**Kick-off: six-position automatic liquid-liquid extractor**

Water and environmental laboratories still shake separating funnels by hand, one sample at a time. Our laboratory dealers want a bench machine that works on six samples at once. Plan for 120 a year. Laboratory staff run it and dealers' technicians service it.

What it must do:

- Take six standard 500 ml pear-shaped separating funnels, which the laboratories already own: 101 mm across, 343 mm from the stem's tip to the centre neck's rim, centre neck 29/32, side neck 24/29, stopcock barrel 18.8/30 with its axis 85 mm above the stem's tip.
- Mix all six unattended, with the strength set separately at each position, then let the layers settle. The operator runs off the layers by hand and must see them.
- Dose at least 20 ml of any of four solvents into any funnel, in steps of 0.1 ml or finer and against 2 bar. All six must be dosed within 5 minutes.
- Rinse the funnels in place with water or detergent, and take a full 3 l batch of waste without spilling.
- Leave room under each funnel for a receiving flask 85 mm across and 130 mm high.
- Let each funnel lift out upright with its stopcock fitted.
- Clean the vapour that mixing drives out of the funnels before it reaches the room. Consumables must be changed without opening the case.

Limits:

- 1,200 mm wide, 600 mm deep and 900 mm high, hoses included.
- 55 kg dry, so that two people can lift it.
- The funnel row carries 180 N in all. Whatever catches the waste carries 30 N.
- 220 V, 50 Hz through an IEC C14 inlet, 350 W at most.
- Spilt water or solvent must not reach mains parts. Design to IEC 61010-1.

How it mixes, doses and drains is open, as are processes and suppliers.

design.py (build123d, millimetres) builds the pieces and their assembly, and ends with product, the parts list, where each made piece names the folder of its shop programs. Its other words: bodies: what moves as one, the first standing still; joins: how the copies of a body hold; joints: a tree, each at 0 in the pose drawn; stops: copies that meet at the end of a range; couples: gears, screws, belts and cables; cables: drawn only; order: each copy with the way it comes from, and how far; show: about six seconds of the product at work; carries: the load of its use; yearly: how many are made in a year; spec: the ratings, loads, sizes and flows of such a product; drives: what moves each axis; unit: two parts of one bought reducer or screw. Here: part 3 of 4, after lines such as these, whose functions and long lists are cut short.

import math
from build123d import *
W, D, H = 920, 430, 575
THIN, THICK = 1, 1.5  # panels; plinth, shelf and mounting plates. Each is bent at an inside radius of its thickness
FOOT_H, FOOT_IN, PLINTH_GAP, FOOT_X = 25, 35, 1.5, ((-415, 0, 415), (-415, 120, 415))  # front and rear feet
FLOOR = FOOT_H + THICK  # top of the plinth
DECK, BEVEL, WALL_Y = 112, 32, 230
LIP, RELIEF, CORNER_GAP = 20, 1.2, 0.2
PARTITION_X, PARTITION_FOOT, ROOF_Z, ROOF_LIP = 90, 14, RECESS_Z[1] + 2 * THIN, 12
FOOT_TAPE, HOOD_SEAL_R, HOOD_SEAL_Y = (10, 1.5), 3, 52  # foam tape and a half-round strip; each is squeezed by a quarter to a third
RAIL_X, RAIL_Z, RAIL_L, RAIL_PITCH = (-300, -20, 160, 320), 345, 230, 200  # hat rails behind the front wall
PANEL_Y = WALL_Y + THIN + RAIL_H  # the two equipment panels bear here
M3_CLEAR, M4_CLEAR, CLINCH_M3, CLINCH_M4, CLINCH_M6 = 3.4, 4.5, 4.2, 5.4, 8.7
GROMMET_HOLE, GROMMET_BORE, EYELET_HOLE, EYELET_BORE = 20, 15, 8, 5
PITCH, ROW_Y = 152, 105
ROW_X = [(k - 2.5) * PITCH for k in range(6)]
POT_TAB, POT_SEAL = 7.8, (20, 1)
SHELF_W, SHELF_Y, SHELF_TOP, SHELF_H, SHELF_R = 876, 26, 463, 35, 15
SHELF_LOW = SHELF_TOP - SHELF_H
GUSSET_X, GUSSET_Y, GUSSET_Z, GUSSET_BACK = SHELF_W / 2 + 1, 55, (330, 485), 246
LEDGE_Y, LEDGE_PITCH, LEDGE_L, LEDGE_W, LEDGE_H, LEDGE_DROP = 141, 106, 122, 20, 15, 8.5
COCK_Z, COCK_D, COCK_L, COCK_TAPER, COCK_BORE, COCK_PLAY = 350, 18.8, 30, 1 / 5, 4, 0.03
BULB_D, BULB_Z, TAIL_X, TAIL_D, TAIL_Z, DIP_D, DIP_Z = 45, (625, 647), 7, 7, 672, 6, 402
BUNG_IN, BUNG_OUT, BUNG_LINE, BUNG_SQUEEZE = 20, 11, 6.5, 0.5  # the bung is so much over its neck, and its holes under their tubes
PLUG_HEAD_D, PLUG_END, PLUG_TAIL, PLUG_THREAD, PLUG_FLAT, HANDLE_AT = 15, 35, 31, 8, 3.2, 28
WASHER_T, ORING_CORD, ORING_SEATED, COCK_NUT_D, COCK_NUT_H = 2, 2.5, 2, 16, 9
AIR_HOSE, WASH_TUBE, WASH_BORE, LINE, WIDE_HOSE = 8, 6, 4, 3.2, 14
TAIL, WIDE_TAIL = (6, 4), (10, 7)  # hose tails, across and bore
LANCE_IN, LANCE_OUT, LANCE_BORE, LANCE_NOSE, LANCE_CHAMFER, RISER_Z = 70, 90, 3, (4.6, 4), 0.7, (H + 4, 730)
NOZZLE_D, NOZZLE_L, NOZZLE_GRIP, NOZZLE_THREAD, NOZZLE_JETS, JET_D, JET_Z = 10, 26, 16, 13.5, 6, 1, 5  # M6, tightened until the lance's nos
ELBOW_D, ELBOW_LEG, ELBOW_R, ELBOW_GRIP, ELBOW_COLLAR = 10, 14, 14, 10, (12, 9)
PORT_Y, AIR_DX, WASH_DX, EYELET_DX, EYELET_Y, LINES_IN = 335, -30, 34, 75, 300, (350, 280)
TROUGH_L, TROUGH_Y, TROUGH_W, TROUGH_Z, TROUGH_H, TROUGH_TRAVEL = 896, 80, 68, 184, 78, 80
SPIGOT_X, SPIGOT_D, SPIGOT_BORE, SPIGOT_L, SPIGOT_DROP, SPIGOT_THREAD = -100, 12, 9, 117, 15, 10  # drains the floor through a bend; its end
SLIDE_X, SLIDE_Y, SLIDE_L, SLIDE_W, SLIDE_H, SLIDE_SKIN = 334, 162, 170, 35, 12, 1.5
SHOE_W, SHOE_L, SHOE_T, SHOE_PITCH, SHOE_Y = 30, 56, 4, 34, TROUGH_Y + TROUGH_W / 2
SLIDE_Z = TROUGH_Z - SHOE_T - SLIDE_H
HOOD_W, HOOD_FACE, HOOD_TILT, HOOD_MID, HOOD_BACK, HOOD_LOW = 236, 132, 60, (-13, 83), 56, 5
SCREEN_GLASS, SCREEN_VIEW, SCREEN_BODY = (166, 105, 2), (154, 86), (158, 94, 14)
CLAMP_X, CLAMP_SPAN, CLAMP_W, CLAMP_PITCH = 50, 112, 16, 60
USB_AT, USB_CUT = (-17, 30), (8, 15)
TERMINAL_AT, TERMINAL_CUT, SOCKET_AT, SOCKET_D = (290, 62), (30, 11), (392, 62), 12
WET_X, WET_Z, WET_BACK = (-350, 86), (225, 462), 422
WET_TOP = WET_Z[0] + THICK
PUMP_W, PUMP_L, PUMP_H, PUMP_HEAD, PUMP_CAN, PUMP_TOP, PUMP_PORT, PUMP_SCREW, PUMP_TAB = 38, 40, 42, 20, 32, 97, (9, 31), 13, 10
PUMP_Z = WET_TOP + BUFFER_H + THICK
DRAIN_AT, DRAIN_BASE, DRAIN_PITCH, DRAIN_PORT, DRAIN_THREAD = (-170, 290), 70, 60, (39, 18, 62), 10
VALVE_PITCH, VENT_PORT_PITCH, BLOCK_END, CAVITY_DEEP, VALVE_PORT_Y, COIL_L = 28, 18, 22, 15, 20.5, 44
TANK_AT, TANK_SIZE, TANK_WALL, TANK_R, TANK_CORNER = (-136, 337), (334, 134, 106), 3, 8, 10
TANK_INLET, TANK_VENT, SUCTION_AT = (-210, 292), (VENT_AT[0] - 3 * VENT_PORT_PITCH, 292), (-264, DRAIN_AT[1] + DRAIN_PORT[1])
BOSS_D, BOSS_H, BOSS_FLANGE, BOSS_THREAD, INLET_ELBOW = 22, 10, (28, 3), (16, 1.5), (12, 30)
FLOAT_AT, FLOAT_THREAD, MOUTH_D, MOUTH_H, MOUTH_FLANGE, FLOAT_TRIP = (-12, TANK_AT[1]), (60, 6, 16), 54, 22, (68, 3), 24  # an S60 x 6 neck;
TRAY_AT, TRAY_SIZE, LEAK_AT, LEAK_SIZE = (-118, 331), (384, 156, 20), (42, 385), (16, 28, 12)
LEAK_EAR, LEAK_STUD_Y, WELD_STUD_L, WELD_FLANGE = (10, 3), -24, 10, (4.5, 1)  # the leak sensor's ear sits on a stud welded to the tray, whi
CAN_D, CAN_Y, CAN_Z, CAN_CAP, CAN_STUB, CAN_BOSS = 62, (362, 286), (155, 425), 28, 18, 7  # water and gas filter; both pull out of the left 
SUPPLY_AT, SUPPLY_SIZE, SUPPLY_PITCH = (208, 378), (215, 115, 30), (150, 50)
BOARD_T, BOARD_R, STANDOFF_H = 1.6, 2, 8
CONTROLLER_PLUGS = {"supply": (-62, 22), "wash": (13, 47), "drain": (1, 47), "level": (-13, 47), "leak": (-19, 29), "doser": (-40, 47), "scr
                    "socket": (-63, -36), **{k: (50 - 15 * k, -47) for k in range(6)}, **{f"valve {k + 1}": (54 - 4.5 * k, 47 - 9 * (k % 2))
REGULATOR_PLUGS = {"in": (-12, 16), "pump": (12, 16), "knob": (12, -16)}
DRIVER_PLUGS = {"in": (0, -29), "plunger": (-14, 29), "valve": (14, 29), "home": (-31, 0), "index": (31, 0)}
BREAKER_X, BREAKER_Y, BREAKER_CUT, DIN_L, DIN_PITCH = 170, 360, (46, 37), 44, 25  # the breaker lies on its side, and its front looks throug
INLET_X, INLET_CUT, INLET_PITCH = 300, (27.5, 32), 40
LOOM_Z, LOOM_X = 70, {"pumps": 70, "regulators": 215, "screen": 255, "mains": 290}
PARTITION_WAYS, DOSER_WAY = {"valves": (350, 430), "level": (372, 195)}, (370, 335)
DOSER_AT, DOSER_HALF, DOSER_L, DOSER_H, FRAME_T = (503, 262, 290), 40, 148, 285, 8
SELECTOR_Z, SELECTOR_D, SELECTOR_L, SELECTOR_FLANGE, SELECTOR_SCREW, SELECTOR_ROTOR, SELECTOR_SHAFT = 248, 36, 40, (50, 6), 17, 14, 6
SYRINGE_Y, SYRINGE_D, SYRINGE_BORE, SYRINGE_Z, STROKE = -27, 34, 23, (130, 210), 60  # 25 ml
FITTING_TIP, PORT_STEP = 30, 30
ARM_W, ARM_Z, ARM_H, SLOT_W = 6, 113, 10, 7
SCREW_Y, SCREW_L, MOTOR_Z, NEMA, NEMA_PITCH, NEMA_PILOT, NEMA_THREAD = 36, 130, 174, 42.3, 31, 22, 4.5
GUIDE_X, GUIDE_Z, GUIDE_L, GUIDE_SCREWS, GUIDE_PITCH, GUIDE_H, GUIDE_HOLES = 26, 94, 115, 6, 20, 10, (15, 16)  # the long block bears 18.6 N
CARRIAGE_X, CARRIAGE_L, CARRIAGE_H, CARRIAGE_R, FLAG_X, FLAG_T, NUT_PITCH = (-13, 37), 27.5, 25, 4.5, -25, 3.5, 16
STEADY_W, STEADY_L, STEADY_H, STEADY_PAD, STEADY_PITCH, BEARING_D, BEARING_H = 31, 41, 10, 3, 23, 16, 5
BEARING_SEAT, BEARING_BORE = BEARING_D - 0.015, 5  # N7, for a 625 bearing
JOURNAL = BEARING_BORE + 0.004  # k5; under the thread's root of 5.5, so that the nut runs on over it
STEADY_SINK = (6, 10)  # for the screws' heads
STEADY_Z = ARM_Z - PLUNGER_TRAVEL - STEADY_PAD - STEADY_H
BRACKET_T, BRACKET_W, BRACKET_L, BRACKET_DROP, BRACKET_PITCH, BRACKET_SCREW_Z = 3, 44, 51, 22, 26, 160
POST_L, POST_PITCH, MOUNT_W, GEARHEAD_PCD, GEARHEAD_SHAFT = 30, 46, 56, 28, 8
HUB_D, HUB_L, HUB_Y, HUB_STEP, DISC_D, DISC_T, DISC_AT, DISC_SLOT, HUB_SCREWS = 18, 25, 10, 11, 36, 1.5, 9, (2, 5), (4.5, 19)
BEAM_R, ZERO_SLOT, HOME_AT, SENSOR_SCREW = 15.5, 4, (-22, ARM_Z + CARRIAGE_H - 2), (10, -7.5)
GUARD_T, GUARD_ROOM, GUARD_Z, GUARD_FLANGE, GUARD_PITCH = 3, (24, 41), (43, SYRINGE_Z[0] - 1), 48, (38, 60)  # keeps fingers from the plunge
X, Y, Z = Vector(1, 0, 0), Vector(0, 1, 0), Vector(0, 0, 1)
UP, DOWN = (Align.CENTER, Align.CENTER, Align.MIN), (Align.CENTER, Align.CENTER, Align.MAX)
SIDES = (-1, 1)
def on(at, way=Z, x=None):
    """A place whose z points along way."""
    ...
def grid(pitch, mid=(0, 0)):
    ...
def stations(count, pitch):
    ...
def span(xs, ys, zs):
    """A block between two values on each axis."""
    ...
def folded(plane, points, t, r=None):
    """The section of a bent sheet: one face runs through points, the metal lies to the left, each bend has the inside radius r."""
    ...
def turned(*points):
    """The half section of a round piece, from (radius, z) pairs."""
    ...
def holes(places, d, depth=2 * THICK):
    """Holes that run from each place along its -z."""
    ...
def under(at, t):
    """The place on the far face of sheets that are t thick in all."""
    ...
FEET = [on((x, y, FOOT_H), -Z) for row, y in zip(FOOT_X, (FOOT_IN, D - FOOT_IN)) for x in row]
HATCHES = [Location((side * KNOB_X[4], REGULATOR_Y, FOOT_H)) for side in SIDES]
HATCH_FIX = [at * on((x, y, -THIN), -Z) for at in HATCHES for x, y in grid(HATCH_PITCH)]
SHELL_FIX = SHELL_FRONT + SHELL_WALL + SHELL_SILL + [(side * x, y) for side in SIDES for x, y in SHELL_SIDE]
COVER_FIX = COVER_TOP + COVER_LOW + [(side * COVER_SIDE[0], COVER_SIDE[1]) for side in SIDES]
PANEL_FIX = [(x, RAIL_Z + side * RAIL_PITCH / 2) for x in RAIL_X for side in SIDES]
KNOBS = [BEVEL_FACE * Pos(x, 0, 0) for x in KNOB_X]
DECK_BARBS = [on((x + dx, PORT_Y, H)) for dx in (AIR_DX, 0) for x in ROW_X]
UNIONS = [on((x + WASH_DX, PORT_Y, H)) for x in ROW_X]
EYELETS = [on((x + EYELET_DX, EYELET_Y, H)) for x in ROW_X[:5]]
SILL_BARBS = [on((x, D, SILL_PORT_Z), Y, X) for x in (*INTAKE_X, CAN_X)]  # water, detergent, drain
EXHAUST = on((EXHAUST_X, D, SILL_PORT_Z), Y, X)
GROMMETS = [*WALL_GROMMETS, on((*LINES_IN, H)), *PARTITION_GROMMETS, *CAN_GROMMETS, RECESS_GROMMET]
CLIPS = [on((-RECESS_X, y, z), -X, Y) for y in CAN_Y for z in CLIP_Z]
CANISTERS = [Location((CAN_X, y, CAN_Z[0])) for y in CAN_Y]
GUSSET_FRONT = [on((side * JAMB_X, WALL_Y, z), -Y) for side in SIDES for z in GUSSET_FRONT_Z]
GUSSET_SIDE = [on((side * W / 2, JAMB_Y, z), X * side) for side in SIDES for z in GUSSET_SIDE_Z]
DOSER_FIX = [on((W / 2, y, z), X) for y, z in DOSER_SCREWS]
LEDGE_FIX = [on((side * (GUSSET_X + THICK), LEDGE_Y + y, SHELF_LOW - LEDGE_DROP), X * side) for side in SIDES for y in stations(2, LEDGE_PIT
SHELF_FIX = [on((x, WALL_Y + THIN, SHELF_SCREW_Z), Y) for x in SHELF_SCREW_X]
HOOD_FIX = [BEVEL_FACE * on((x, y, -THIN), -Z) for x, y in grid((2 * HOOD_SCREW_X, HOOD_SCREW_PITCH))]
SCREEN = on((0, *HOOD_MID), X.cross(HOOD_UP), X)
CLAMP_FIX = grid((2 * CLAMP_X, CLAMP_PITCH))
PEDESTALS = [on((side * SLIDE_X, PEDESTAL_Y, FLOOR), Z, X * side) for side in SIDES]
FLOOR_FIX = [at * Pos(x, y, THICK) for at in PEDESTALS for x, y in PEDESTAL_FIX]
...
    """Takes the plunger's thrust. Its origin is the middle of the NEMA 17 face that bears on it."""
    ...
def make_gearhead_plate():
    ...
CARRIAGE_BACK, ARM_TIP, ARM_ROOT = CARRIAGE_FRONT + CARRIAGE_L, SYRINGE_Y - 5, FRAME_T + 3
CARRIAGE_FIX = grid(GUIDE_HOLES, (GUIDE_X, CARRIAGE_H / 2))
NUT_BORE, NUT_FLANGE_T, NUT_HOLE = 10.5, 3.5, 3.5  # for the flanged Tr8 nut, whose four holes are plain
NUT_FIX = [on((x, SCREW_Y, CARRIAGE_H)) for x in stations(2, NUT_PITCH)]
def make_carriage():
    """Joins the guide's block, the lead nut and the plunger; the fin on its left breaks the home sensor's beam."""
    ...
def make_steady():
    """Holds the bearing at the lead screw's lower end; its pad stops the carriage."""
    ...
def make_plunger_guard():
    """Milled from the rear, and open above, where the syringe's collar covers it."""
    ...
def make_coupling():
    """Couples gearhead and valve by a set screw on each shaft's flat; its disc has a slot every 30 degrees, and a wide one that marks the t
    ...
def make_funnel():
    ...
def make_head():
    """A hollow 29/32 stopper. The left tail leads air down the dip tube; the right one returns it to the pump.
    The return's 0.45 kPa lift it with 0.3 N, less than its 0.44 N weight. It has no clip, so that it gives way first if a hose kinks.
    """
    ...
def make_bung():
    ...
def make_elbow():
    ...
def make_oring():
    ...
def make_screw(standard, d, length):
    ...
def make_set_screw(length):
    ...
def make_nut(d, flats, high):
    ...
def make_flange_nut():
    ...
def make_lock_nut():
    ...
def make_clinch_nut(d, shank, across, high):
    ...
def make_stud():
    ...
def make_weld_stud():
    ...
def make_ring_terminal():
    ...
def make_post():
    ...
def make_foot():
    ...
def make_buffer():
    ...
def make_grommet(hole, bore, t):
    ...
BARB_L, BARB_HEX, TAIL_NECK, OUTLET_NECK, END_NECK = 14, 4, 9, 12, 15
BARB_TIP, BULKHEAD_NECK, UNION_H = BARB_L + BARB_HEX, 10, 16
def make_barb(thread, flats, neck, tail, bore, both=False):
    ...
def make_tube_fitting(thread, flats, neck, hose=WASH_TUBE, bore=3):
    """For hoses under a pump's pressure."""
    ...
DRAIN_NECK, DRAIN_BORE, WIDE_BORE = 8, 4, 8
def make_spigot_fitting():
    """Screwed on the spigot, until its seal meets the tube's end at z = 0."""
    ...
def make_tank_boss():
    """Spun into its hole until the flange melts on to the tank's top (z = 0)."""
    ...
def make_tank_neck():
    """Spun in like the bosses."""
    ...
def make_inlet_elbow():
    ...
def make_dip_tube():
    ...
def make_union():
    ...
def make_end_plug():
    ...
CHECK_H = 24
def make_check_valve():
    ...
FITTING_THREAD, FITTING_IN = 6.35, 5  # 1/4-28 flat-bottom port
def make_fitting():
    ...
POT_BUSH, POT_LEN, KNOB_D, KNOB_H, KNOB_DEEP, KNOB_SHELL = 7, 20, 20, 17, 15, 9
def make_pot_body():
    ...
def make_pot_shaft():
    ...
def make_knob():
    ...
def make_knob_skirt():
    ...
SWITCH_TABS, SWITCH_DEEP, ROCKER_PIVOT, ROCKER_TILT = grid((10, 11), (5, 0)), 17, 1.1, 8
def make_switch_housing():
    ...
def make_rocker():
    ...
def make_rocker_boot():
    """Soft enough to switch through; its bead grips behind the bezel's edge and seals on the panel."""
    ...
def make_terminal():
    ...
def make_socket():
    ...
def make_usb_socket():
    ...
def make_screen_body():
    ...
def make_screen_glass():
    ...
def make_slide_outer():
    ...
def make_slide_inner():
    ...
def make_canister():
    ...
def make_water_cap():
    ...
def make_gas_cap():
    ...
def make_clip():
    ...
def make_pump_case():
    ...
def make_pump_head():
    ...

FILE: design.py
def make_pump_rotor():
    with BuildPart() as rotor:
        revolve(turned((0, 14), (1.5, 14), (1.5, PUMP_H + 4.1), (12, PUMP_H + 4.1), (12, PUMP_TOP - 8.1), (1.5, PUMP_TOP - 8.1), (1.5, PUMP_TOP - 3), (0, PUMP_TOP - 3)), Axis.Z)
        with Locations((0, 1.5, PUMP_H / 2)):
            Cylinder(8, 6)  # the eccentric with its ball bearing
    return rotor.part


TRACK_R, ROLLER_AT, ROLLER_D = 26, 17, 12
DRAIN_PORTS = [on((-DRAIN_PORT[0], side * DRAIN_PORT[1], DRAIN_PORT[2]), -X) for side in SIDES]  # pressure, suction


def make_drain_case():
    reach, apart, level = DRAIN_PORT
    with BuildPart() as case:
        with BuildSketch():
            RectangleRounded(DRAIN_BASE, DRAIN_BASE, 4)
            with Locations(*grid((DRAIN_PITCH, DRAIN_PITCH))):
                Circle(M3_CLEAR / 2, mode=Mode.SUBTRACT)
        extrude(amount=3)
        with BuildSketch():
            RectangleRounded(NEMA, NEMA, 5)  # the stepper, on its driver board
        extrude(amount=level - 13)
        with Locations((0, 0, level - 13)):
            Cylinder(TRACK_R + 5, 24, align=UP)
        add(span((-reach, 0), (-apart - 9, apart + 9), (level - 13, level + 11)))
        add(holes([Pos(0, 0, level + 11)], 2 * TRACK_R, 21), mode=Mode.SUBTRACT)
        add(holes([Pos(0, 0, level)], 5.1, 30), mode=Mode.SUBTRACT)
        add(holes(DRAIN_PORTS, DRAIN_BORE, reach - 12), mode=Mode.SUBTRACT)
        add(holes(DRAIN_PORTS, DRAIN_THREAD, DRAIN_NECK + 2), mode=Mode.SUBTRACT)
        add(span((NEMA / 2, NEMA / 2 + 7), (-6, 6), (3, 9)))  # keyed socket
    return case.part


def make_drain_tube():
    with BuildPart() as hose:
        with BuildSketch(Plane.XY.offset(DRAIN_PORT[2])):
            Circle(TRACK_R)
            Circle(ROLLER_AT + ROLLER_D / 2 + 0.1, mode=Mode.SUBTRACT)
            add(Face(Wire.make_polygon([(0, 0), (-2 * TRACK_R, -TRACK_R), (-2 * TRACK_R, TRACK_R)])), mode=Mode.SUBTRACT)
        extrude(amount=5, both=True)
    return hose.part


def make_drain_rotor():
    level = DRAIN_PORT[2]
    with BuildPart() as rotor:
        with Locations((0, 0, level + 9)):
            Cylinder(2.5, 38.9, align=DOWN)
        for z in (level - 9, level + 7):
            with BuildSketch(Plane.XY.offset(z)):
                RegularPolygon(ROLLER_AT + 10, 3)
                fillet(vertices(), 5)
            extrude(amount=2)
        with Locations((0, 0, level)):
            with PolarLocations(ROLLER_AT, 3):
                Cylinder(ROLLER_D / 2, 14)
    return rotor.part


def make_solenoid():
    with BuildPart() as valve:
        revolve(turned((0, -CAVITY_DEEP), (3, -CAVITY_DEEP), (3, -7), (6, -7), (6, 0), (8, 0), (8, 5), (12, 5), (12, COIL_L - 6), (5, COIL_L - 6), (5, COIL_L), (0, COIL_L)), Axis.Z)
    return valve.part


FLOAT_GLAND = 12


def make_float_switch():
    """A screw cap for the tank's neck (z = 0), with the float on a long stem."""
    r, skirt, trip = FLOAT_THREAD[0] / 2, FLOAT_THREAD[2], TANK_WALL + FLOAT_TRIP - TANK_SIZE[2] - MOUTH_H
    with BuildPart() as switch:
        revolve(turned((0, trip - 14), (5, trip - 14), (5, trip - 10), (10, trip - 10), (10, trip + 10), (4, trip + 10), (4, 0), (r, 0), (r, -skirt), (r + 3, -skirt), (r + 3, 2), (r + 2, 3),
                       (6, 3), (6, FLOAT_GLAND), (0, FLOAT_GLAND)), Axis.Z)
    return switch.part


def make_leak_sensor():
    with BuildPart() as sensor:
        Box(*LEAK_SIZE, align=UP)
        fillet(edges().filter_by(Axis.Z), 3)
        add(span((-LEAK_SIZE[0], LEAK_SIZE[0]), (-3, 3), (0, 2)), mode=Mode.SUBTRACT)  # liquid runs in under its prism
        with BuildSketch():
            SlotCenterPoint((0, -LEAK_SIZE[1] / 2), (0, LEAK_STUD_Y), LEAK_EAR[0])
        extrude(amount=LEAK_EAR[1])
        with Locations(on((0, LEAK_STUD_Y, 0), -Z)):
            CounterBoreHole(M3_CLEAR / 2, (WELD_FLANGE[0] + 0.5) / 2, WELD_FLANGE[1] + 0.5)  # clears the stud's flange
    return sensor.part


SUPPLY_STEP, SUPPLY_PITCH_Y = 17, 9.5
SUPPLY_TERMINALS = [(SUPPLY_SIZE[0] / 2 - SUPPLY_STEP / 2, y - 12, SUPPLY_SIZE[2] - 10.5) for y in stations(9, SUPPLY_PITCH_Y)]  # 3 plus, 3 minus, earth, neutral, live


def make_supply():
    long, wide, high = SUPPLY_SIZE
    edge = long / 2 - SUPPLY_STEP
    with BuildPart() as supply:
        add(span((-long / 2, edge), (-wide / 2, wide / 2), (0, high)))
        Box(long, wide, 1.5, align=UP)
        add(span((edge, long / 2 - 2), (SUPPLY_TERMINALS[0][1] - 5.5, SUPPLY_TERMINALS[-1][1] + 5.5), (0, high - 13)))
        with Locations(*SUPPLY_TERMINALS):
            Cylinder(3.3, 2.5, align=DOWN)
        with BuildSketch(Plane.XY.offset(high)):
            with Locations((26, 0)):
                with GridLocations(10, 48, 11, 2):
                    Rectangle(4, 40)
            with Locations((38 - long / 2, 0)):
                Circle(30)  # its fan
                Circle(12, mode=Mode.SUBTRACT)
        extrude(amount=-1, mode=Mode.SUBTRACT)
        add(holes([on((x, y, 0), -Z) for x, y in grid(SUPPLY_PITCH)], 4, 5.5), mode=Mode.SUBTRACT)
    return supply.part


def make_terminal_cover():
    long, _, high = SUPPLY_SIZE
    with BuildPart() as cover:
        add(span((long / 2 - SUPPLY_STEP, long / 2), (SUPPLY_TERMINALS[0][1] - 5.5, SUPPLY_TERMINALS[-1][1] + 5.5), (high - 1.7, high - 0.5)))
    return cover.part


INLET_TABS, INLET_DEEP = [(-7, 3), (7, 3), (0, 7)], 24  # live, neutral, earth


def make_inlet():
    with BuildPart() as inlet:
        with BuildSketch():
            RectangleRounded(31, 36, 2)
            with GridLocations(INLET_PITCH, 0, 2, 1):
                Circle(5)
            make_hull()
            with GridLocations(INLET_PITCH, 0, 2, 1):
                Circle(M3_CLEAR / 2, mode=Mode.SUBTRACT)
        extrude(amount=3)
        with BuildSketch():
            RectangleRounded(INLET_CUT[0] - 0.4, INLET_CUT[1] - 0.4, 2.3)
        extrude(amount=-INLET_DEEP)
        with BuildSketch(Plane.XY.offset(3)):
            Polygon((-12.3, -3.3), (12.3, -3.3), (12.3, 8.3), (7.3, 13.3), (-7.3, 13.3), (-12.3, 8.3), align=None)
        extrude(amount=-16.5, mode=Mode.SUBTRACT)
        with Locations(*[(x, y, -14) for x, y in INLET_TABS]):
            Box(2, 4, 15.5, align=UP)
        with Locations(*[(x, y, -INLET_DEEP) for x, y in INLET_TABS]):
            Box(0.8, 4.8, 16)
        with BuildSketch(Plane.XY.offset(3)):
            with Locations((0, -10.2)):
                Rectangle(24, 8)  # fuse drawer
                Rectangle(23, 7, mode=Mode.SUBTRACT)
        extrude(amount=-1.5, mode=Mode.SUBTRACT)
    return inlet.part


DIN_W, DIN_H, DIN_CLAW, BREAKER_L, BREAKER_W, BREAKER_PORT = 35, 7.5, 0.8, 84, 36, 26


def make_din_rail():
    a, b = 13.5, DIN_W / 2
    with BuildPart() as rail:
        extrude(folded(Plane.YZ, [(-b, DIN_H - 1), (-a, DIN_H - 1), (-a, 0), (a, 0), (a, DIN_H - 1), (b, DIN_H - 1)], 1, 0.5), DIN_L / 2, both=True)
        add(holes([Pos(x, 0, 1) for x in stations(2, DIN_PITCH)], M3_CLEAR), mode=Mode.SUBTRACT)
    return rail.part


def make_breaker():
    with BuildPart() as breaker:
        add(span((-BREAKER_W / 2, BREAKER_W / 2), (-BREAKER_L / 2, BREAKER_L / 2), (3, 51)))
        add(span((-BREAKER_W / 2, BREAKER_W / 2), (-22.5, 22.5), (51, 73)))
        add(span((-14, 14), (-4, 4), (73, 81)))  # its lever
        add(span((-5, 5), (11, 17), (73, 75)))  # its test button
        add(span((-BREAKER_W, BREAKER_W), (-DIN_W / 2, DIN_W / 2), (DIN_H - 1, DIN_H)), mode=Mode.SUBTRACT)
        add(span((-BREAKER_W, BREAKER_W), (DIN_CLAW - DIN_W / 2, DIN_W / 2 - DIN_CLAW), (0, DIN_H)), mode=Mode.SUBTRACT)  # its claws catch under the rail's edges
        add(holes([on((x, side * BREAKER_L / 2, BREAKER_PORT), Y * side) for x in stations(2, 18) for side in SIDES], 6, 1), mode=Mode.SUBTRACT)
    return breaker.part


# ---- Bought units of the dosing box
def stepper(front):
    """A NEMA 17 body, 40 long, from front down."""
    with BuildPart() as motor:
        with Locations((0, 0, front)):
            Box(NEMA, NEMA, 40, align=DOWN)
        chamfer(edges().filter_by(Axis.Z), 4.5)
        add(span((-8, 8), (-NEMA / 2 - 5, 0), (front - 38, front - 32)))  # keyed socket
    return motor.part


def make_lead_motor():
    with BuildPart() as motor:
        add(stepper(0))
        Cylinder(NEMA_PILOT / 2, 2, align=UP)
        revolve(turned((0, 2), (4.05, 2), (4.05, -8), (12.5, -8), (12.5, -31), (4.05, -31), (4.05, -38), (0, -38)), Axis.Z, mode=Mode.SUBTRACT)
        add(holes([on((x, y, 0)) for x, y in grid((NEMA_PITCH, NEMA_PITCH))], 3, NEMA_THREAD), mode=Mode.SUBTRACT)
    return motor.part


def make_lead_screw():
    shoulder = SCREW_L - BEARING_H
    with BuildPart() as screw:
        revolve(turned((0, -37), (4, -37), (4, -30.95), (12.3, -30.95), (12.3, -8.05), (4, -8.05), (4, shoulder - 1), (3, shoulder),
                       (JOURNAL / 2, shoulder), (JOURNAL / 2, SCREW_L - 0.5), (JOURNAL / 2 - 0.5, SCREW_L), (0, SCREW_L)), Axis.Z)  # with its rotor
    return screw.part


def make_lead_nut():
    with BuildPart() as nut:
        revolve(turned((4, -10), (5.1, -10), (5.1, 0), (11, 0), (11, NUT_FLANGE_T), (5.1, NUT_FLANGE_T), (5.1, 5), (4, 5)), Axis.Z)
        with PolarLocations(NUT_PITCH / 2, 4):
            Hole(NUT_HOLE / 2)
    return nut.part


def guide_section(play):
    w, n = 4.5 + play, 3.7 + play
    half = [(w, -play), (w, 2.9), (n, 3.8), (n, 4.4), (w, 5.2), (w, 6.5 + play)]
    return Face(Wire.make_polygon([(side * y, 0, z) for side in (1, -1) for y, z in half[::side]]))


def make_guide_rail():
    with BuildPart() as rail:
        extrude(guide_section(0), GUIDE_L / 2, both=True)
        with Locations(*[(0, y, 6.5) for y in stations(GUIDE_SCREWS, GUIDE_PITCH)]):
            CounterBoreHole(1.75, 3, 3.5)
    return rail.part


def make_guide_block():
    with BuildPart() as block:
        add(span((-10, 10), (-14.95, 14.95), (2, GUIDE_H)))
        add(span((-9.7, 9.7), (-19.95, 19.95), (2, GUIDE_H - 0.4)))  # end caps
        extrude(guide_section(0.05), GUIDE_L, both=True, mode=Mode.SUBTRACT)
        add(holes([on((x, y, GUIDE_H)) for x, y in grid(GUIDE_HOLES)], 3, 3), mode=Mode.SUBTRACT)
    return block.part


GEARHEAD_L, GEARHEAD_OUT = 28, 18


def make_gearhead():
    with BuildPart() as case:
        add(stepper(-GEARHEAD_L))
        Cylinder(18, GEARHEAD_L, align=DOWN)
        Cylinder(NEMA_PILOT / 2, THICK, align=UP)
        add(holes([Pos(0, 0, THICK)], GEARHEAD_SHAFT + 0.1, 13), mode=Mode.SUBTRACT)
        add(holes([on((x, y, 0)) for x, y in GEARHEAD_FIX], 3, 6), mode=Mode.SUBTRACT)
    return case.part


def make_gearhead_shaft():
    with BuildPart() as shaft:
        with Locations((0, 0, GEARHEAD_OUT)):
            Cylinder(GEARHEAD_SHAFT / 2 - 0.01, GEARHEAD_OUT + 11.45, align=DOWN)
        add(span((GEARHEAD_SHAFT / 2 - 1, 9), (-9, 9), (4, GEARHEAD_OUT)), mode=Mode.SUBTRACT)
    return shaft.part


def make_selector_body():
    """Eleven ports round the rotor; the twelfth, at the bottom, takes the syringe and leads to the rotor's middle."""
    r, level, turn = SELECTOR_D / 2, -SYRINGE_Y, SELECTOR_L - 4
    ports = [Rot(0, 0, PORT_STEP * k) * on((0, r, level), Y) for k in range(12)]
    with BuildPart() as body:
        revolve(turned((SELECTOR_ROTOR / 2 + 0.03, SELECTOR_FLANGE[1]), (r, SELECTOR_FLANGE[1]), (r, SELECTOR_L - 1), (r - 1, SELECTOR_L), (0, SELECTOR_L), (0, level + 5),
                       (SELECTOR_ROTOR / 2 + 0.03, level + 5)), Axis.Z)
        add(holes(ports, FITTING_THREAD, FITTING_IN), mode=Mode.SUBTRACT)
        add(holes(ports[:6] + ports[7:], 1.6, r - 5) + holes(ports[6:7], 1.6, r - 10), mode=Mode.SUBTRACT)
        add(holes([on((0, y, turn)) for y in (0, -10.5)], 1.5, turn - level), mode=Mode.SUBTRACT)
        add(span((-0.9, 0.9), (-11.5, 1), (turn - 0.9, turn + 0.9)), mode=Mode.SUBTRACT)
    return body.part


def make_selector_flange():
    with BuildPart() as flange:
        Cylinder(SELECTOR_FLANGE[0] / 2, SELECTOR_FLANGE[1], align=UP)
        chamfer(edges().filter_by(GeomType.CIRCLE).sort_by(Axis.Z)[-1], 1)
        Cylinder(SHAFT_HOLE / 2 - 0.03, 3, align=DOWN)  # pilot
        Hole(SELECTOR_SHAFT / 2 + 0.03)
        add(holes([on((side * SELECTOR_SCREW, 0, 0), -Z) for side in SIDES], 3, 5), mode=Mode.SUBTRACT)
    return flange.part


def make_selector_rotor():
    level, end, r = -SYRINGE_Y, HUB_Y + HUB_STEP - 1, SELECTOR_SHAFT / 2 - 0.01
    with BuildPart() as rotor:
        revolve(turned((0, -end), (r, -end), (r, SELECTOR_FLANGE[1] + 0.05), (SELECTOR_ROTOR / 2, SELECTOR_FLANGE[1] + 0.05), (SELECTOR_ROTOR / 2, level + 4.97), (0, level + 4.97)), Axis.Z)
        add(span((SELECTOR_SHAFT / 2 - 1, 9), (-9, 9), (-end, -HUB_Y)), mode=Mode.SUBTRACT)
        add(holes([Pos(0, 0, level + 5)], 1.8, 6), mode=Mode.SUBTRACT)
        add(holes([on((0, SELECTOR_ROTOR / 2, level), Y)], 1.6, SELECTOR_ROTOR / 2), mode=Mode.SUBTRACT)
    return rotor.part


SYRINGE_CAP, SYRINGE_COLLAR, PISTON_L = 8, 9, 9


def make_syringe_cap():
    top, port, r = SYRINGE_Z[1], SELECTOR_Z - SELECTOR_D / 2, FITTING_THREAD / 2
    with BuildPart() as cap:
        revolve(turned((0.8, top - SYRINGE_CAP), (SYRINGE_D / 2 + 2, top - SYRINGE_CAP), (SYRINGE_D / 2 + 2, top - 2), (SYRINGE_D / 2, top), (6, top), (6, top + 7), (4, top + 9), (4, port),
                       (r, port), (r, port + FITTING_IN), (0.8, port + FITTING_IN)), Axis.Z)
    return cap.part


def make_plunger():
    low, top = ARM_Z + ARM_H, SYRINGE_Z[1] - SYRINGE_CAP
    with BuildPart() as plunger:
        revolve(turned((0, low), (9, low), (9, low + 6), (4, low + 6), (4, top - PISTON_L), (SYRINGE_BORE / 2 - 0.03, top - PISTON_L), (SYRINGE_BORE / 2 - 0.03, top), (0, top)), Axis.Z)
        add(holes([on((0, 0, low), -Z)], 3, 8), mode=Mode.SUBTRACT)
    return plunger.part


def make_sensor():
    """A slotted light barrier; its beam runs along z, and the flag comes from +y."""
    with BuildPart() as sensor:
        add(span((-6.5, 6.5), (-12, 4), (0, 19)))
        add(span((-13, 13), (SENSOR_SCREW[1] - 3.5, SENSOR_SCREW[1] + 3.5), (0, 2)))
        add(span((-7, 7), (-4, 5), (9, 14.5)), mode=Mode.SUBTRACT)
        with Locations(*[(side * SENSOR_SCREW[0], SENSOR_SCREW[1]) for side in SIDES]):
            Hole(1.6)
    return sensor.part


# ---- Screws, by the job they do: standard, diameter, length, places. Those at pumps and buffers, and the set screws, get thread locker.
SCREWS = {
    "Foot screw": ("ISO7045", 6, 14, [at * Pos(0, 0, 7) for at in FEET]),
    "Hatch screw": ("ISO7045", 4, 6, HATCH_FIX),
    "Shell screw": ("ISO7045", 4, 6, [on((x, y, FOOT_H), -Z) for x, y in SHELL_FIX]),
    "Cover screw": ("ISO7045", 4, 6, [on((x, D + THIN, z), Y) for x, z in COVER_FIX]),
    "Gusset screw": ("ISO7380", 4, 6, [at * Pos(0, 0, THICK) for at in GUSSET_FRONT + GUSSET_SIDE]),
    "Doser screw": ("ISO7380", 4, 6, [at * Pos(0, 0, THICK) for at in DOSER_FIX]),
    "Shelf screw": ("ISO7380", 4, 6, SHELF_FIX),
    "Hood screw": ("ISO7045", 4, 6, HOOD_FIX),
    "Panel screw": ("ISO7045", 4, 6, [on((x, PANEL_Y + THICK, z), Y) for x, z in PANEL_FIX]),
    "Clip screw": ("ISO7045", 4, 8, [at * Pos(0, 0, 3) for at in CLIPS]),
    "Buffer screw": ("ISO7045", 4, 5, [on((x, y, z), way) for z, way in ((WET_Z[0], -Z), (PUMP_Z, Z)) for x, y in BUFFERS]),
    "Supply screw": ("ISO7045", 4, 5, [SUPPLY * on((x, y, -THICK), -Z) for x, y in grid(SUPPLY_PITCH)]),

    "Board screw": ("ISO7045", 3, 6, [at * Pos(0, 0, BOARD_T) for at in BOARD_FIX]),
    "Floor screw": ("ISO7045", 3, 6, FLOOR_FIX),
    "Sill screw": ("ISO7045", 3, 6, STRAP_FIX + MOUNTING_FIX),
    "Rail screw": ("ISO7045", 3, 6, DIN_FIX),
    "Pump screw": ("ISO7045", 3, 6, [at * on((0, side * PUMP_SCREW, -THICK), -Z) for at in PUMPS for side in SIDES]),
    "Drain screw": ("ISO7045", 3, 8, [at * Pos(0, 0, 3) for at in DRAIN_FIX]),
    "Clamp screw": ("ISO7045", 3, 6, [SCREEN * on((x, y, -SCREEN_BODY[2] - THIN), -Z) for x, y in CLAMP_FIX]),
    "Inlet screw": ("ISO7045", 3, 8, [INLET * Pos(x, 0, 3) for x in stations(2, INLET_PITCH)]),
    "Manifold screw": ("ISO4762", 3, 35, BLOCK_SCREWS),
    "Ledge screw": ("ISO7380", 3, 6, LEDGE_FIX),
    "Slide screw": ("ISO7380", 3, 5, SLIDE_FIX),
    "Shoe screw": ("ISO7380", 3, 5, [on((side * SLIDE_X, SHOE_Y + y, SLIDE_Z + SLIDE_H - SLIDE_SKIN), -Z) for side in SIDES for y in stations(2, SHOE_PITCH)]),
    "Guide screw": ("ISO4762", 3, 8, [DOSER * at * Pos(0, 0, 3) for at in GUIDE_FIX]),
    "Carriage screw": ("ISO4762", 3, 30, [DOSER * on((x, CARRIAGE_BACK, ARM_Z + z), Y) for x, z in CARRIAGE_FIX]),
    "Nut screw": ("ISO4762", 3, 8, [DOSER * at * Pos(0, 0, ARM_Z + NUT_FLANGE_T) for at in NUT_FIX]),
    "Plunger screw": ("ISO4762", 3, 16, [DOSER * on((0, SYRINGE_Y, ARM_Z), -Z)]),
    "Steady screw": ("ISO4762", 3, 35, [DOSER * at * Pos(0, 0, STEADY_L - STEADY_SINK[1]) for at in STEADY_FIX]),
    "Selector screw": ("ISO4762", 3, 12, [DOSER * at for at in SELECTOR_FIX]),
    "Bracket screw": ("ISO4762", 3, 8, [DOSER * at * Pos(0, 0, BRACKET_T) for at in BRACKET_FIX]),
    "Motor screw": ("ISO4762", 3, 6, [LEAD_MOTOR * Pos(x, y, BRACKET_T) for x, y in grid((NEMA_PITCH, NEMA_PITCH))]),
    "Gearhead screw": ("ISO4762", 3, 6, [GEARHEAD * Pos(x, y, THICK) for x, y in GEARHEAD_FIX]),
    "Post screw": ("ISO7045", 3, 6, [DOSER * at * Pos(0, 0, POST_L + THICK) for at in POSTS]),
    "Sensor screw": ("ISO7045", 3, 6, [DOSER * at * Pos(0, 0, 2) for at in SENSOR_FIX]),
    "Frame screw": ("ISO7045", 3, 8, [DOSER * at for at in FRAME_FIX]),
    "Lid screw": ("ISO7380", 3, 6, [DOSER * at for at in LID_FIX]),
    "Guard screw": ("ISO7380", 3, 8, [DOSER * at * Pos(0, 0, GUARD_T) for at in GUARD_FIX]),
}
SET_SCREW_L = 6
SET_SCREWS = [COUPLING * on((d / 2 - 1 + SET_SCREW_L, 0, z), X) for d, z in zip((SELECTOR_SHAFT, GEARHEAD_SHAFT), HUB_SCREWS)]
INLET_NUTS = [INLET * Pos(x, 0, 0) * INSIDE for x in stations(2, INLET_PITCH)]
BULKHEADS = DECK_BARBS + SILL_BARBS
WASH_BARBS = [PUMP_IN[-1], PUMP_OUT[-1]]
FEED_BARBS = [BLOCK_ENDS[1][0], BLOCK_ENDS[1][1]]
TUBE_FITTINGS, HOSE_TAILS, WIDE_TAILS = WASH_OUTLETS + WASH_BARBS, INTAKES + VENTS + TAKE_OFFS + PUMP_IN[:6], [VENT_OUTLET, VENT_DRAIN]
CAN_ENDS = [Location(), on((0, 0, CAN_Z[1] - CAN_Z[0]), -Z)]
DRAIN_FITTINGS = [*[DRAIN_PUMP * at for at in DRAIN_PORTS], *[CANISTERS[0] * end * on((0, 0, -CAN_BOSS), -Z) for end in CAN_ENDS]]
END_PLUGS = [*BLOCK_ENDS[-1], BLOCK_ENDS[1][2]]
TROUGH = Location((0, TROUGH_Y, TROUGH_Z))
SYRINGE = DOSER * Pos(0, SYRINGE_Y, 0)
SOCKET = on((W / 2, *SOCKET_AT), X, Y)
TERMINAL = on((W / 2, *TERMINAL_AT), X, Y)
USB = on((HOOD_W / 2, *USB_AT), X, Z)
INLET_PORT, VENT_PORT, SUCTION_PORT = (at * Pos(0, 0, BOSS_H) for at in BOSSES)
LEAK = Location((*LEAK_AT, FLOOR + THIN))
LEAK_STUD = LEAK * Pos(0, LEAK_STUD_Y)
SPIGOT = TROUGH * on((SPIGOT_X, TROUGH_W / 2 + SPIGOT_DROP, -SPIGOT_DROP), Y)
PLATE_GROMMETS = [on((W / 2 + THICK, *DOSER_WAY), X), on((*SUCTION_AT, WET_TOP)), on((*TANK_VENT, WET_TOP))]
FOOT_SEAL = on((PARTITION_X + PARTITION_FOOT - FOOT_TAPE[0] / 2 - 1, (WALL_Y + D) / 2, FLOOR + THIN), -Z, Y)
BEARING = DOSER * Pos(0, SCREW_Y, STEADY_Z + STEADY_H - BEARING_H)
GUIDE = DOSER * on((GUIDE_X, FRAME_T, GUIDE_Z), Y, -X)


def copies(shape, places):
    return [at * shape for at in places]


def screws(name):
    return copies(make_screw(*SCREWS[name][:3]), SCREWS[name][3])


def moved(places, z):
    return [at * Pos(0, 0, z) for at in places]


def behind(places):
    return [at * INSIDE for at in places]


if __name__ == "__main__":
    pump_case, pump_head, pump_rotor = make_pump_case(), make_pump_head(), make_pump_rotor()
    side_necks = [at * SIDE_NECK for at in FUNNELS]
    assembly = Compound(children=[
        Location() * make_plinth(),  # Plinth-1
        *copies(make_hatch(), HATCHES),  # Hatch
        Location() * make_deck(),  # Deck-1
        Location() * make_cabinet(),  # Cabinet-1
        Location() * make_right_side(),  # Right side-1
        Location() * make_left_side(),  # Left side-1
        Location() * make_right_recess(),  # Right recess-1
        Location() * make_left_recess(),  # Left recess-1
        Location() * make_sill(),  # Sill-1
        Location() * make_partition(),  # Partition-1
        FOOT_SEAL * make_tape(D - WALL_Y - 2 * LIP, *FOOT_TAPE),  # Partition seal-1
        *copies(make_hat_rail(), [Location((x, WALL_Y + THIN, RAIL_Z)) for x in RAIL_X]),  # Hat rail
        Location() * make_rear_cover(),  # Rear cover-1
        Location() * make_right_gusset(),  # Right gusset-1
        Location() * make_left_gusset(),  # Left gusset-1
        *copies(make_ledge(), [on((side * GUSSET_X, LEDGE_Y, SHELF_LOW), Z, X * side) for side in SIDES]),  # Ledge
        Location() * make_shelf(),  # Shelf-1
        Location() * make_shelf_rim(),  # Shelf rim-1
        Location() * make_hood(),  # Screen hood-1
        Location((0, HOOD_SEAL_Y, DECK)) * make_hood_seal(),  # Hood seal-1
        Location() * make_right_cheek(),  # Right cheek-1
        Location() * make_left_cheek(),  # Left cheek-1
        *copies(make_screen_clamp(), [SCREEN * Pos(side * CLAMP_X, 0, 0) for side in SIDES]),  # Screen clamp
        SCREEN * make_screen_body(),  # Screen body-1
        SCREEN * make_screen_glass(),  # Screen glass-1
        USB * make_usb_socket(),  # USB socket-1
        *copies(make_foot(), FEET),  # Foot
        *copies(make_clinch_nut(6, CLINCH_M6, 11, 4), [under(at, THICK) for at in FEET]),  # Foot nut
        *copies(make_clinch_nut(4, CLINCH_M4, 7.9, 2), CLINCHES),  # Clinch nut
        *copies(make_clinch_nut(3, CLINCH_M3, 6.3, 1.5), SMALL_CLINCHES),  # Small clinch nut
        *copies(tube(CLINCH_M3, 3, STANDOFF_H), STANDOFFS),  # Standoff
        *copies(make_stud(), moved(EARTHS[:2], -THICK) + moved(EARTHS[2:], -THIN)),  # Earth stud
        *copies(make_ring_terminal(), EARTH_RINGS),  # Earth terminal
        *copies(make_flange_nut(), EARTH_NUTS),  # Earth nut
        *copies(make_grommet(GROMMET_HOLE, GROMMET_BORE, THIN), GROMMETS),  # Grommet
        *copies(make_grommet(EYELET_HOLE, EYELET_BORE, THIN), EYELETS),  # Line grommet
        *copies(make_grommet(GROMMET_HOLE, GROMMET_BORE, THICK), PLATE_GROMMETS),  # Plate grommet
        *copies(make_barb(10, 14, BULKHEAD_NECK, *TAIL, both=True), BULKHEADS),  # Bulkhead
        *copies(make_nut(10, 14, 4), behind(BULKHEADS)),  # Bulkhead nut
        EXHAUST * make_barb(14, 19, BULKHEAD_NECK, *WIDE_TAIL, both=True),  # Exhaust union-1
        EXHAUST * INSIDE * make_nut(14, 19, 4),  # Exhaust nut-1
        *copies(make_union(), UNIONS),  # Wash union
        *copies(make_nut(12, 16, 4), behind(UNIONS)),  # Union nut
        *copies(make_pot_body(), moved(KNOBS, -THIN)),  # Potentiometer
        *copies(make_pot_shaft(), moved(KNOBS, -THIN)),  # Potentiometer shaft
        *copies(tube(POT_SEAL[0], POT_BUSH, POT_SEAL[1]), KNOBS),  # Potentiometer seal
        *copies(make_nut(POT_BUSH, 10, 2.5), moved(KNOBS, POT_SEAL[1])),  # Potentiometer nut
        *copies(make_knob(), moved(KNOBS, POT_LEN - THIN - KNOB_DEEP)),  # Knob
        *copies(make_knob_skirt(), moved(KNOBS, POT_LEN - THIN - KNOB_DEEP)),  # Knob skirt
        SWITCH * make_switch_housing(),  # Mains switch-1
        SWITCH * Location((0, 0, ROCKER_PIVOT), (0, ROCKER_TILT, 0)) * make_rocker(),  # Rocker-1
        SWITCH * make_rocker_boot(),  # Rocker boot-1
        TERMINAL * make_terminal(),  # Serial terminal-1
        SOCKET * make_socket(),  # DC socket-1
        SOCKET * INSIDE * make_nut(SOCKET_D, 15, 2.5),  # DC socket nut-1
        INLET * make_inlet(),  # Mains inlet-1
        *copies(make_nut(3, 5.5, 2.4), INLET_NUTS),  # Inlet nut
        Location() * make_breaker_mounting(),  # Breaker mounting-1
        BREAKER * make_din_rail(),  # DIN rail-1
        BREAKER * make_breaker(),  # Breaker-1
        Location() * make_electrics_panel(),  # Electrics panel-1
        SUPPLY * make_supply(),  # Power supply-1
        SUPPLY * make_terminal_cover(),  # Terminal cover-1
        CONTROLLER * make_controller(),  # Controller-1
        *copies(make_regulator(), REGULATORS),  # Regulator
        TROUGH * make_trough(),  # Trough-1
        *copies(make_trough_end(), [TROUGH * Pos(side * (TROUGH_L - THIN) / 2, 0, 0) for side in SIDES]),  # Trough end
        TROUGH * Pos(0, 0, TROUGH_H) * make_trough_lid(),  # Trough lid-1
        TROUGH * Pos(SPIGOT_X, TROUGH_W / 2, 0) * make_drain_bend(),  # Drain bend-1
        SPIGOT * make_spigot(),  # Spigot-1
        SPIGOT * Pos(0, 0, SPIGOT_L) * make_spigot_fitting(),  # Spigot fitting-1
        *copies(make_shoe(), [Location((side * SLIDE_X, SHOE_Y, TROUGH_Z)) for side in SIDES]),  # Shoe
        *copies(make_slide_outer(), [Location((side * SLIDE_X, SLIDE_Y, SLIDE_Z)) for side in SIDES]),  # Slide outer
        *copies(make_slide_inner(), [Location((side * SLIDE_X, SLIDE_Y - TROUGH_TRAVEL, SLIDE_Z)) for side in SIDES]),  # Slide inner
        *copies(make_pedestal(), PEDESTALS),  # Pedestal
        Location((*TRAY_AT, FLOOR)) * make_drip_tray(),  # Drip tray-1
        LEAK * make_leak_sensor(),  # Leak sensor-1
        LEAK_STUD * make_weld_stud(),  # Tray stud-1
        LEAK_STUD * Pos(0, 0, LEAK_EAR[1]) * make_lock_nut(),  # Tray nut-1
        TANK * make_tank(),  # Tank-1
        *copies(make_tank_boss(), BOSSES),  # Tank boss
        MOUTH * make_tank_neck(),  # Tank neck-1
        INLET_PORT * make_inlet_elbow(),  # Inlet elbow-1
        VENT_PORT * make_barb(BOSS_THREAD[0], 19, BOSS_H, *WIDE_TAIL),  # Breather tail-1
        SUCTION_PORT * make_dip_tube(),  # Dip tube-1
        Location() * make_tank_strap(),  # Tank strap-1
        FLOAT * make_float_switch(),  # Float switch-1
        *copies(make_clip(), CLIPS),  # Canister clip
        CANISTERS[0] * make_canister(),  # Water filter-1
        *copies(make_water_cap(), [CANISTERS[0] * end for end in CAN_ENDS]),  # Water filter cap
        CANISTERS[1] * make_canister(),  # Gas filter-1
        *copies(make_gas_cap(), [CANISTERS[1] * end for end in CAN_ENDS]),  # Gas filter cap
        Location() * make_pump_panel(),  # Pump panel-1
        *copies(make_panel_brace(), [Location((x - side * THICK / 2, PANEL_Y + THICK, WET_TOP)) for x, side in zip(WET_X, SIDES)]),  # Panel brace
        *copies(make_buffer(), [Location((x, y, WET_TOP)) for x, y in BUFFERS]),  # Buffer
        Location((0, 0, PUMP_Z)) * make_pump_plate(),  # Pump plate-1
        *copies(pump_case, PUMPS[:6]),  # Air pump motor
        *copies(pump_head, PUMPS[:6]),  # Air pump head
        *copies(pump_rotor, PUMPS[:6]),  # Air pump rotor
        PUMPS[6] * pump_case,  # Wash pump motor-1
        PUMPS[6] * pump_head,  # Wash pump head-1
        PUMPS[6] * pump_rotor,  # Wash pump rotor-1
        *copies(make_check_valve(), PUMP_OUT[:6]),  # Check valve
        DRAIN_PUMP * make_drain_case(),  # Drain pump-1
        DRAIN_PUMP * make_drain_tube(),  # Drain pump tube-1
        DRAIN_PUMP * make_drain_rotor(),  # Drain pump rotor-1
        WASH_BLOCK * make_wash_manifold(),  # Wash manifold-1
        INTAKE_BLOCK * make_intake_manifold(),  # Intake manifold-1
        VENT_BLOCK * make_vent_manifold(),  # Vent manifold-1
        *copies(make_solenoid(), SOLENOIDS),  # Solenoid valve
        *copies(make_barb(6, 9, TAIL_NECK, TAIL[0], 3), HOSE_TAILS),  # Hose tail
        *copies(make_barb(10, 14, OUTLET_NECK, WIDE_TAIL[0], 6.5), WIDE_TAILS),  # Exhaust tail
        *copies(make_tube_fitting(6, 10, TAIL_NECK), TUBE_FITTINGS),  # Tube fitting
        *copies(make_tube_fitting(10, 14, END_NECK), FEED_BARBS),  # Feed fitting
        *copies(make_tube_fitting(DRAIN_THREAD, 14, DRAIN_NECK, AIR_HOSE, DRAIN_BORE), DRAIN_FITTINGS),  # Drain fitting
        *copies(make_end_plug(), END_PLUGS),  # End plug
        *copies(make_pad(), [Location((x, ROW_Y, DECK)) for x in ROW_X]),  # Pad
        *copies(make_seat(), [Location((x, ROW_Y, SHELF_TOP)) for x in ROW_X]),  # Seat
        *copies(make_funnel(), FUNNELS),  # Funnel
        *copies(make_cock_plug(), COCKS),  # Cock plug
        *copies(make_cock_handle(), [at * on((0, 0, HANDLE_AT), X) for at in COCKS]),  # Cock handle
        *copies(make_cock_washer(), moved(COCKS, -COCK_L / 2 - WASHER_T)),  # Cock washer
        *copies(make_oring(), moved(COCKS, -COCK_L / 2 - WASHER_T - ORING_SEATED / 2)),  # Cock O-ring
        *copies(make_cock_nut(), [at * on((0, 0, -COCK_L / 2 - WASHER_T - ORING_SEATED), -Z) for at in COCKS]),  # Cock nut
        *copies(make_head(), FUNNELS),  # Gas head
        *copies(make_bung(), side_necks),  # Bung
        *copies(make_lance(), moved(side_necks, -LANCE_IN)),  # Lance
        *copies(make_nozzle(), moved(side_necks, NOZZLE_GRIP - NOZZLE_L - LANCE_IN)),  # Nozzle
        *copies(make_riser(), moved(UNIONS, RISER_Z[0] - H)),  # Riser
        *copies(make_elbow(), ELBOWS),  # Elbow
        DOSER * make_doser_frame(),  # Doser frame-1
        DOSER * make_doser_plate(),  # Doser plate-1
        DOSER * make_doser_cover(),  # Doser cover-1
        GUIDE * make_guide_rail(),  # Guide rail-1
        GUIDE * Pos(0, ARM_Z + CARRIAGE_H / 2 - GUIDE_Z, 0) * make_guide_block(),  # Guide block-1
        DOSER * Pos(0, 0, ARM_Z) * make_carriage(),  # Carriage-1
        DOSER * Pos(0, SCREW_Y, MOTOR_Z) * make_motor_bracket(),  # Motor bracket-1
        LEAD_MOTOR * make_lead_motor(),  # Plunger motor-1
        LEAD_MOTOR * make_lead_screw(),  # Lead screw-1
        DOSER * Pos(0, SCREW_Y, ARM_Z + CARRIAGE_H) * make_lead_nut(),  # Lead nut-1
        DOSER * Pos(0, FRAME_T, STEADY_Z) * make_steady(),  # Bearing block-1
        DOSER * make_plunger_guard(),  # Plunger guard-1
        BEARING * tube(BEARING_D, 8.6, BEARING_H),  # Bearing outer ring-1
        BEARING * tube(8.5, BEARING_BORE, BEARING_H),  # Bearing inner ring-1
        *copies(make_sensor(), [DOSER * at for at in SENSORS]),  # Light barrier
        SELECTOR * make_selector_flange(),  # Selector flange-1
        SELECTOR * make_selector_body(),  # Selector body-1
        SELECTOR * make_selector_rotor(),  # Selector rotor-1
        *copies(make_fitting(), FITTINGS),  # Line fitting
        COUPLING * make_coupling(),  # Index coupling-1
        *copies(make_set_screw(SET_SCREW_L), SET_SCREWS),  # Set screw
        *copies(make_post(), [DOSER * at for at in POSTS]),  # Post
        GEARHEAD * make_gearhead_plate(),  # Gearhead plate-1
        GEARHEAD * make_gearhead(),  # Valve motor-1
        GEARHEAD * make_gearhead_shaft(),  # Valve motor shaft-1
        SYRINGE * make_syringe_cap(),  # Syringe cap-1
        SYRINGE * Pos(0, 0, SYRINGE_Z[0] + SYRINGE_COLLAR) * tube(SYRINGE_D, SYRINGE_BORE, SYRINGE_Z[1] - SYRINGE_Z[0] - SYRINGE_CAP - SYRINGE_COLLAR),  # Syringe barrel-1
        SYRINGE * Pos(0, 0, SYRINGE_Z[0]) * tube(SYRINGE_D + 3, SYRINGE_BORE, SYRINGE_COLLAR),  # Syringe collar-1
        SYRINGE * make_plunger(),  # Syringe plunger-1
        DRIVER * make_driver_board(),  # Driver board-1
        *screws("Foot screw"),  # Foot screw
        *screws("Hatch screw"),  # Hatch screw
        *screws("Shell screw"),  # Shell screw
        *screws("Cover screw"),  # Cover screw
        *screws("Gusset screw"),  # Gusset screw
        *screws("Doser screw"),  # Doser screw
        *screws("Shelf screw"),  # Shelf screw
        *screws("Hood screw"),  # Hood screw
        *screws("Panel screw"),  # Panel screw
        *screws("Clip screw"),  # Clip screw
        *screws("Buffer screw"),  # Buffer screw
        *screws("Supply screw"),  # Supply screw
        *screws("Board screw"),  # Board screw
        *screws("Floor screw"),  # Floor screw
        *screws("Sill screw"),  # Sill screw
        *screws("Rail screw"),  # Rail screw
        *screws("Pump screw"),  # Pump screw
        *screws("Drain screw"),  # Drain screw
        *screws("Clamp screw"),  # Clamp screw
        *screws("Inlet screw"),  # Inlet screw
        *screws("Manifold screw"),  # Manifold screw
        *screws("Ledge screw"),  # Ledge screw
        *screws("Slide screw"),  # Slide screw
        *screws("Shoe screw"),  # Shoe screw
        *screws("Guide screw"),  # Guide screw
        *screws("Carriage screw"),  # Carriage screw
        *screws("Nut screw"),  # Nut screw
        *screws("Plunger screw"),  # Plunger screw
        *screws("Steady screw"),  # Steady screw
        *screws("Selector screw"),  # Selector screw
        *screws("Bracket screw"),  # Bracket screw
        *screws("Motor screw"),  # Motor screw
        *screws("Gearhead screw"),  # Gearhead screw
        *screws("Post screw"),  # Post screw
        *screws("Sensor screw"),  # Sensor screw
        *screws("Frame screw"),  # Frame screw
        *screws("Lid screw"),  # Lid screw
        *screws("Guard screw"),  # Guard screw
    ])


# ---- Hoses and cables
def spot(at, x=0, y=0, z=0):
    return (at * Pos(x, y, z)).position


def lead(d, finish, *points, r=None, bodies=None):
    """A hose or cable that runs straight from point to point, with a round bend at each."""
    path = [Vector(p) for p in points]
    ways = [(b - a).normalized() for a, b in zip(path, path[1:])]
    backs = [0, *[(r or 4 * d) * math.tan(math.radians(a.get_angle(b)) / 2) for a, b in zip(ways, ways[1:])], 0]
    room = [min(1, (b - a).length / (s + t + 0.01)) for a, b, s, t in zip(path, path[1:], backs, backs[1:])]
    marks = [(path[0], ways[0])]
    for k in range(1, len(ways)):
        back = backs[k] * min(room[k - 1], room[k])
        mid = (ways[k - 1] + ways[k]).normalized()
        half = math.radians(ways[k - 1].get_angle(mid))
        crown = path[k] + (ways[k] - ways[k - 1]).normalized() * back * math.tan(half / 2) if half > 0.3 else None
        marks += [(path[k] - ways[k - 1] * back, ways[k - 1]), *([(crown, mid)] if crown else []), (path[k] + ways[k] * back, ways[k])]
    marks.append((path[-1], ways[-1]))
    marks = [m for k, m in enumerate(marks) if k in (0, len(marks) - 1) or min((m[0] - marks[k - 1][0]).length, (m[0] - marks[-1][0]).length) > 1.5]
    through = [[(bodies or {}).get(k, "frame"), [round(v, 2) for v in at], [round(v, 4) for v in way]] for k, (at, way) in enumerate(marks)]
    return {"d": d, "finish": finish, "through": through}


def at_z(point, z):
    return Vector(point.X, point.Y, z)


def at_y(point, y):
    return Vector(point.X, y, point.Z)


def bundle(k, count, r):
    """Where the k-th of several leads lies in a grommet."""
    return r * math.cos(2 * math.pi * k / count), r * math.sin(2 * math.pi * k / count)


def over(d, finish, a, b, z, r=None):
    """Up from a, across at the height z, and on to b."""
    return lead(d, finish, a, at_z(a, z), at_z(b, z), b, r=r)


# Air runs in a closed loop at each position: pump, check valve, dip tube, funnel, vent manifold and back to the same pump. So no air is pushed into the other positions,
#   and only what dosing, evaporation and rinsing displace, about 1 l a batch, bleeds into the gallery and leaves through the gas filter.
# The gallery drains down a wide hose into the tank, which breathes through the same hose and the gas filter; the manifold lies 158 above the trough's notches, so nothing siphons.
# Waste runs from trough to tank, and is pumped through the water filter to the rear; cap nuts clamp each of its hoses that moves or bears pressure.
# Hoses that meet solvent or its vapour are lined with fluoropolymer; clean water runs in polyurethane, and the dosing lines are PTFE.
LINED, WATER, PTFE_LINE, POLES, EARTH = "#eeece4 plastic", "#f0f0ea plastic", "#f4f4f0 plastic", ("red plastic", "black plastic"), "#b9c825 plastic"
ARCH_Z, ARCH_R, AIR_LEVEL, VENT_LEVEL, WASH_LEVEL, HIGH_LEVEL, RETURN_LEVEL = 779, 108, 505, 520, 490, 538, 450
UNDER = -BULKHEAD_NECK - BARB_L  # the inner tip of a bulkhead
PLUG_H = BOARD_T + 7  # where a lead leaves its plug

plug = {name: spot(CONTROLLER, *at, PLUG_H) for name, at in CONTROLLER_PLUGS.items()}
driver_plug = {name: spot(DRIVER, *at, PLUG_H) for name, at in DRIVER_PLUGS.items()}
ORIGIN = Vector(DOSER_AT)
hoses, wires = [], []
for k, x in enumerate(ROW_X):
    air, vent = DECK_BARBS[k], DECK_BARBS[6 + k]
    hoses += [
        over(AIR_HOSE, LINED, spot(PUMP_OUT[k], z=CHECK_H + BARB_L), spot(air, z=UNDER), AIR_LEVEL),
        over(AIR_HOSE, LINED, spot(air, z=BARB_TIP), Vector(x - TAIL_X, ROW_Y, TAIL_Z), ARCH_Z, ARCH_R),
        over(AIR_HOSE, LINED, Vector(x + TAIL_X, ROW_Y, TAIL_Z), spot(vent, z=BARB_TIP), ARCH_Z + 3, ARCH_R),
        over(AIR_HOSE, LINED, spot(vent, z=UNDER), spot(VENTS[k], z=BARB_TIP), VENT_LEVEL),
        over(WASH_TUBE, WATER, spot(WASH_OUTLETS[k], z=BARB_TIP), spot(UNIONS[k], z=-UNION_H), WASH_LEVEL),
    ]
    # the return climbs before it falls to its pump, so that liquid stays in the manifold
    take_off, rise, inlet, crest = spot(TAKE_OFFS[k], z=BARB_TIP), spot(TAKE_OFFS[k], z=BARB_TIP + 24), spot(PUMP_IN[k], z=BARB_TIP), RETURN_LEVEL + 6 * k
    hoses.append(lead(AIR_HOSE, LINED, take_off, rise, at_z(rise, crest), at_z(inlet - Y * 8, crest), at_z(inlet, 360), inlet, r=24))
    front, back = (spot(at, ELBOW_LEG + ELBOW_R, 0, ELBOW_LEG + ELBOW_R) for at in (ELBOWS[k], ELBOWS[6 + k]))
    hoses.append(lead(WASH_TUBE, WATER, front, front + Y * 25, back - Y * 50, back, r=90))
    # dosing line, from the selector to the side neck
    port, neck = FITTINGS[(7, 8, 9, 10, 5, 6)[k]], FUNNELS[k] * SIDE_NECK
    start, out, bung = spot(port, z=FITTING_TIP - SELECTOR_D / 2), spot(port, z=FITTING_TIP - SELECTOR_D / 2 + 12), [spot(neck, BUNG_LINE, 0, z) for z in (45, -BUNG_IN - 8)]
    if k == 5:
        hoses.append(lead(LINE, PTFE_LINE, start, spot(port, z=45), (out.X - 5, out.Y + 15, 665), (x + 88, 215, 735), *bung, r=70))
    else:
        a, b = bundle(k, 5, 4)
        across = [] if k == 4 else [at_y(out, DOSER_AT[1] - 52 - LINE * k), Vector(DOSER_AT[0] - 22, DOSER_AT[1] - 52 - LINE * k, H + 12)]
        down, up = Vector(LINES_IN[0] + a, LINES_IN[1] + b, H + 15), EYELETS[k].position
        hoses.append(lead(LINE, PTFE_LINE, start, out if k < 4 else spot(port, z=36), *across, Vector(W / 2 - 30, 250 + LINE * k, H + 16), down, at_z(down, 554 - k), at_z(up, 554 - k),
                          at_z(up, 650), (x + 92, 215, 728), *bung))
    # regulator: supply and enable in, knob, pump out
    a, b = 4.2 * (k % 3 - 1), 4.2 * (k // 3 - 0.5)
    feed, pump, knob = (spot(REGULATORS[k], *at, PLUG_H) for at in REGULATOR_PLUGS.values())
    way, lane = Vector(LOOM_X["regulators"] + a, 282 + a + b, LOOM_Z + b), 200 - 5 * k
    wires.append(lead(4, "grey plastic", plug[k], at_y(plug[k], way.Y), at_z(at_y(plug[k], way.Y), 170), at_z(way, 125), way, at_y(way, lane), (feed.X, lane, way.Z), at_z(feed, way.Z), feed))
    for side, colour in zip(SIDES, POLES):
        way, lane = Vector(LOOM_X["pumps"] + a + side, 298 + a + b, LOOM_Z + b), 172 - 4 * k + side
        pin, tab = pump + X * side * 1.25, spot(PUMPS[k], side * PUMP_TAB, 0, PUMP_TOP + 5)
        wires.append(lead(1.9, colour, pin, at_z(pin, way.Z - 9), (pin.X, lane, way.Z - 9), (way.X, lane, way.Z), way, at_z(way, 364 + b), at_z(tab, 366), tab, r=10))
    lug = spot(KNOBS[k], 0, -16, -THIN - 2.5)
    wires.append(lead(3, "black plastic", lug, lug + (Y - Z) * 14, (knob.X, knob.Y, lug.Z - 14), knob))
for k, port in enumerate(FITTINGS[:5]):  # solvent and waste lines hang down to bottles beside the machine
    start, out = (spot(port, z=FITTING_TIP - SELECTOR_D / 2 + z) for z in (0, 11))
    x, fan = W / 2 + 8 + LINE * k, 4 - k
    hoses.append(lead(LINE, PTFE_LINE, start, out, at_y(out, 205 - 3 * fan), (x, 175 - 20 * fan, 470 + 9 * fan), (x, 120 - 17 * fan, 365 + 12 * fan), (x, 58 - 3 * fan, 270), (x, 46, 150), (x, 62, 22), r=60))

pressure, suction, water_low, water_top = (spot(at, z=BARB_TIP) for at in DRAIN_FITTINGS)
gas_low, gas_top = (spot(CANISTERS[1] * end, z=-CAN_STUB) for end in CAN_ENDS)
intake, wash = spot(FEED_BARBS[1], z=BARB_TIP), spot(FEED_BARBS[0], z=BARB_TIP)
wash_in, wash_out = (spot(at, z=BARB_TIP) for at in WASH_BARBS)
spigot, tank_in, dip = spot(SPIGOT, z=SPIGOT_L + BARB_TIP), spot(INLET_PORT, 0, *INLET_ELBOW[::-1]), spot(SUCTION_PORT, z=BARB_TIP)
exhaust, condensate, breather = (spot(at, z=BARB_TIP) for at in (VENT_OUTLET, VENT_DRAIN, VENT_PORT))
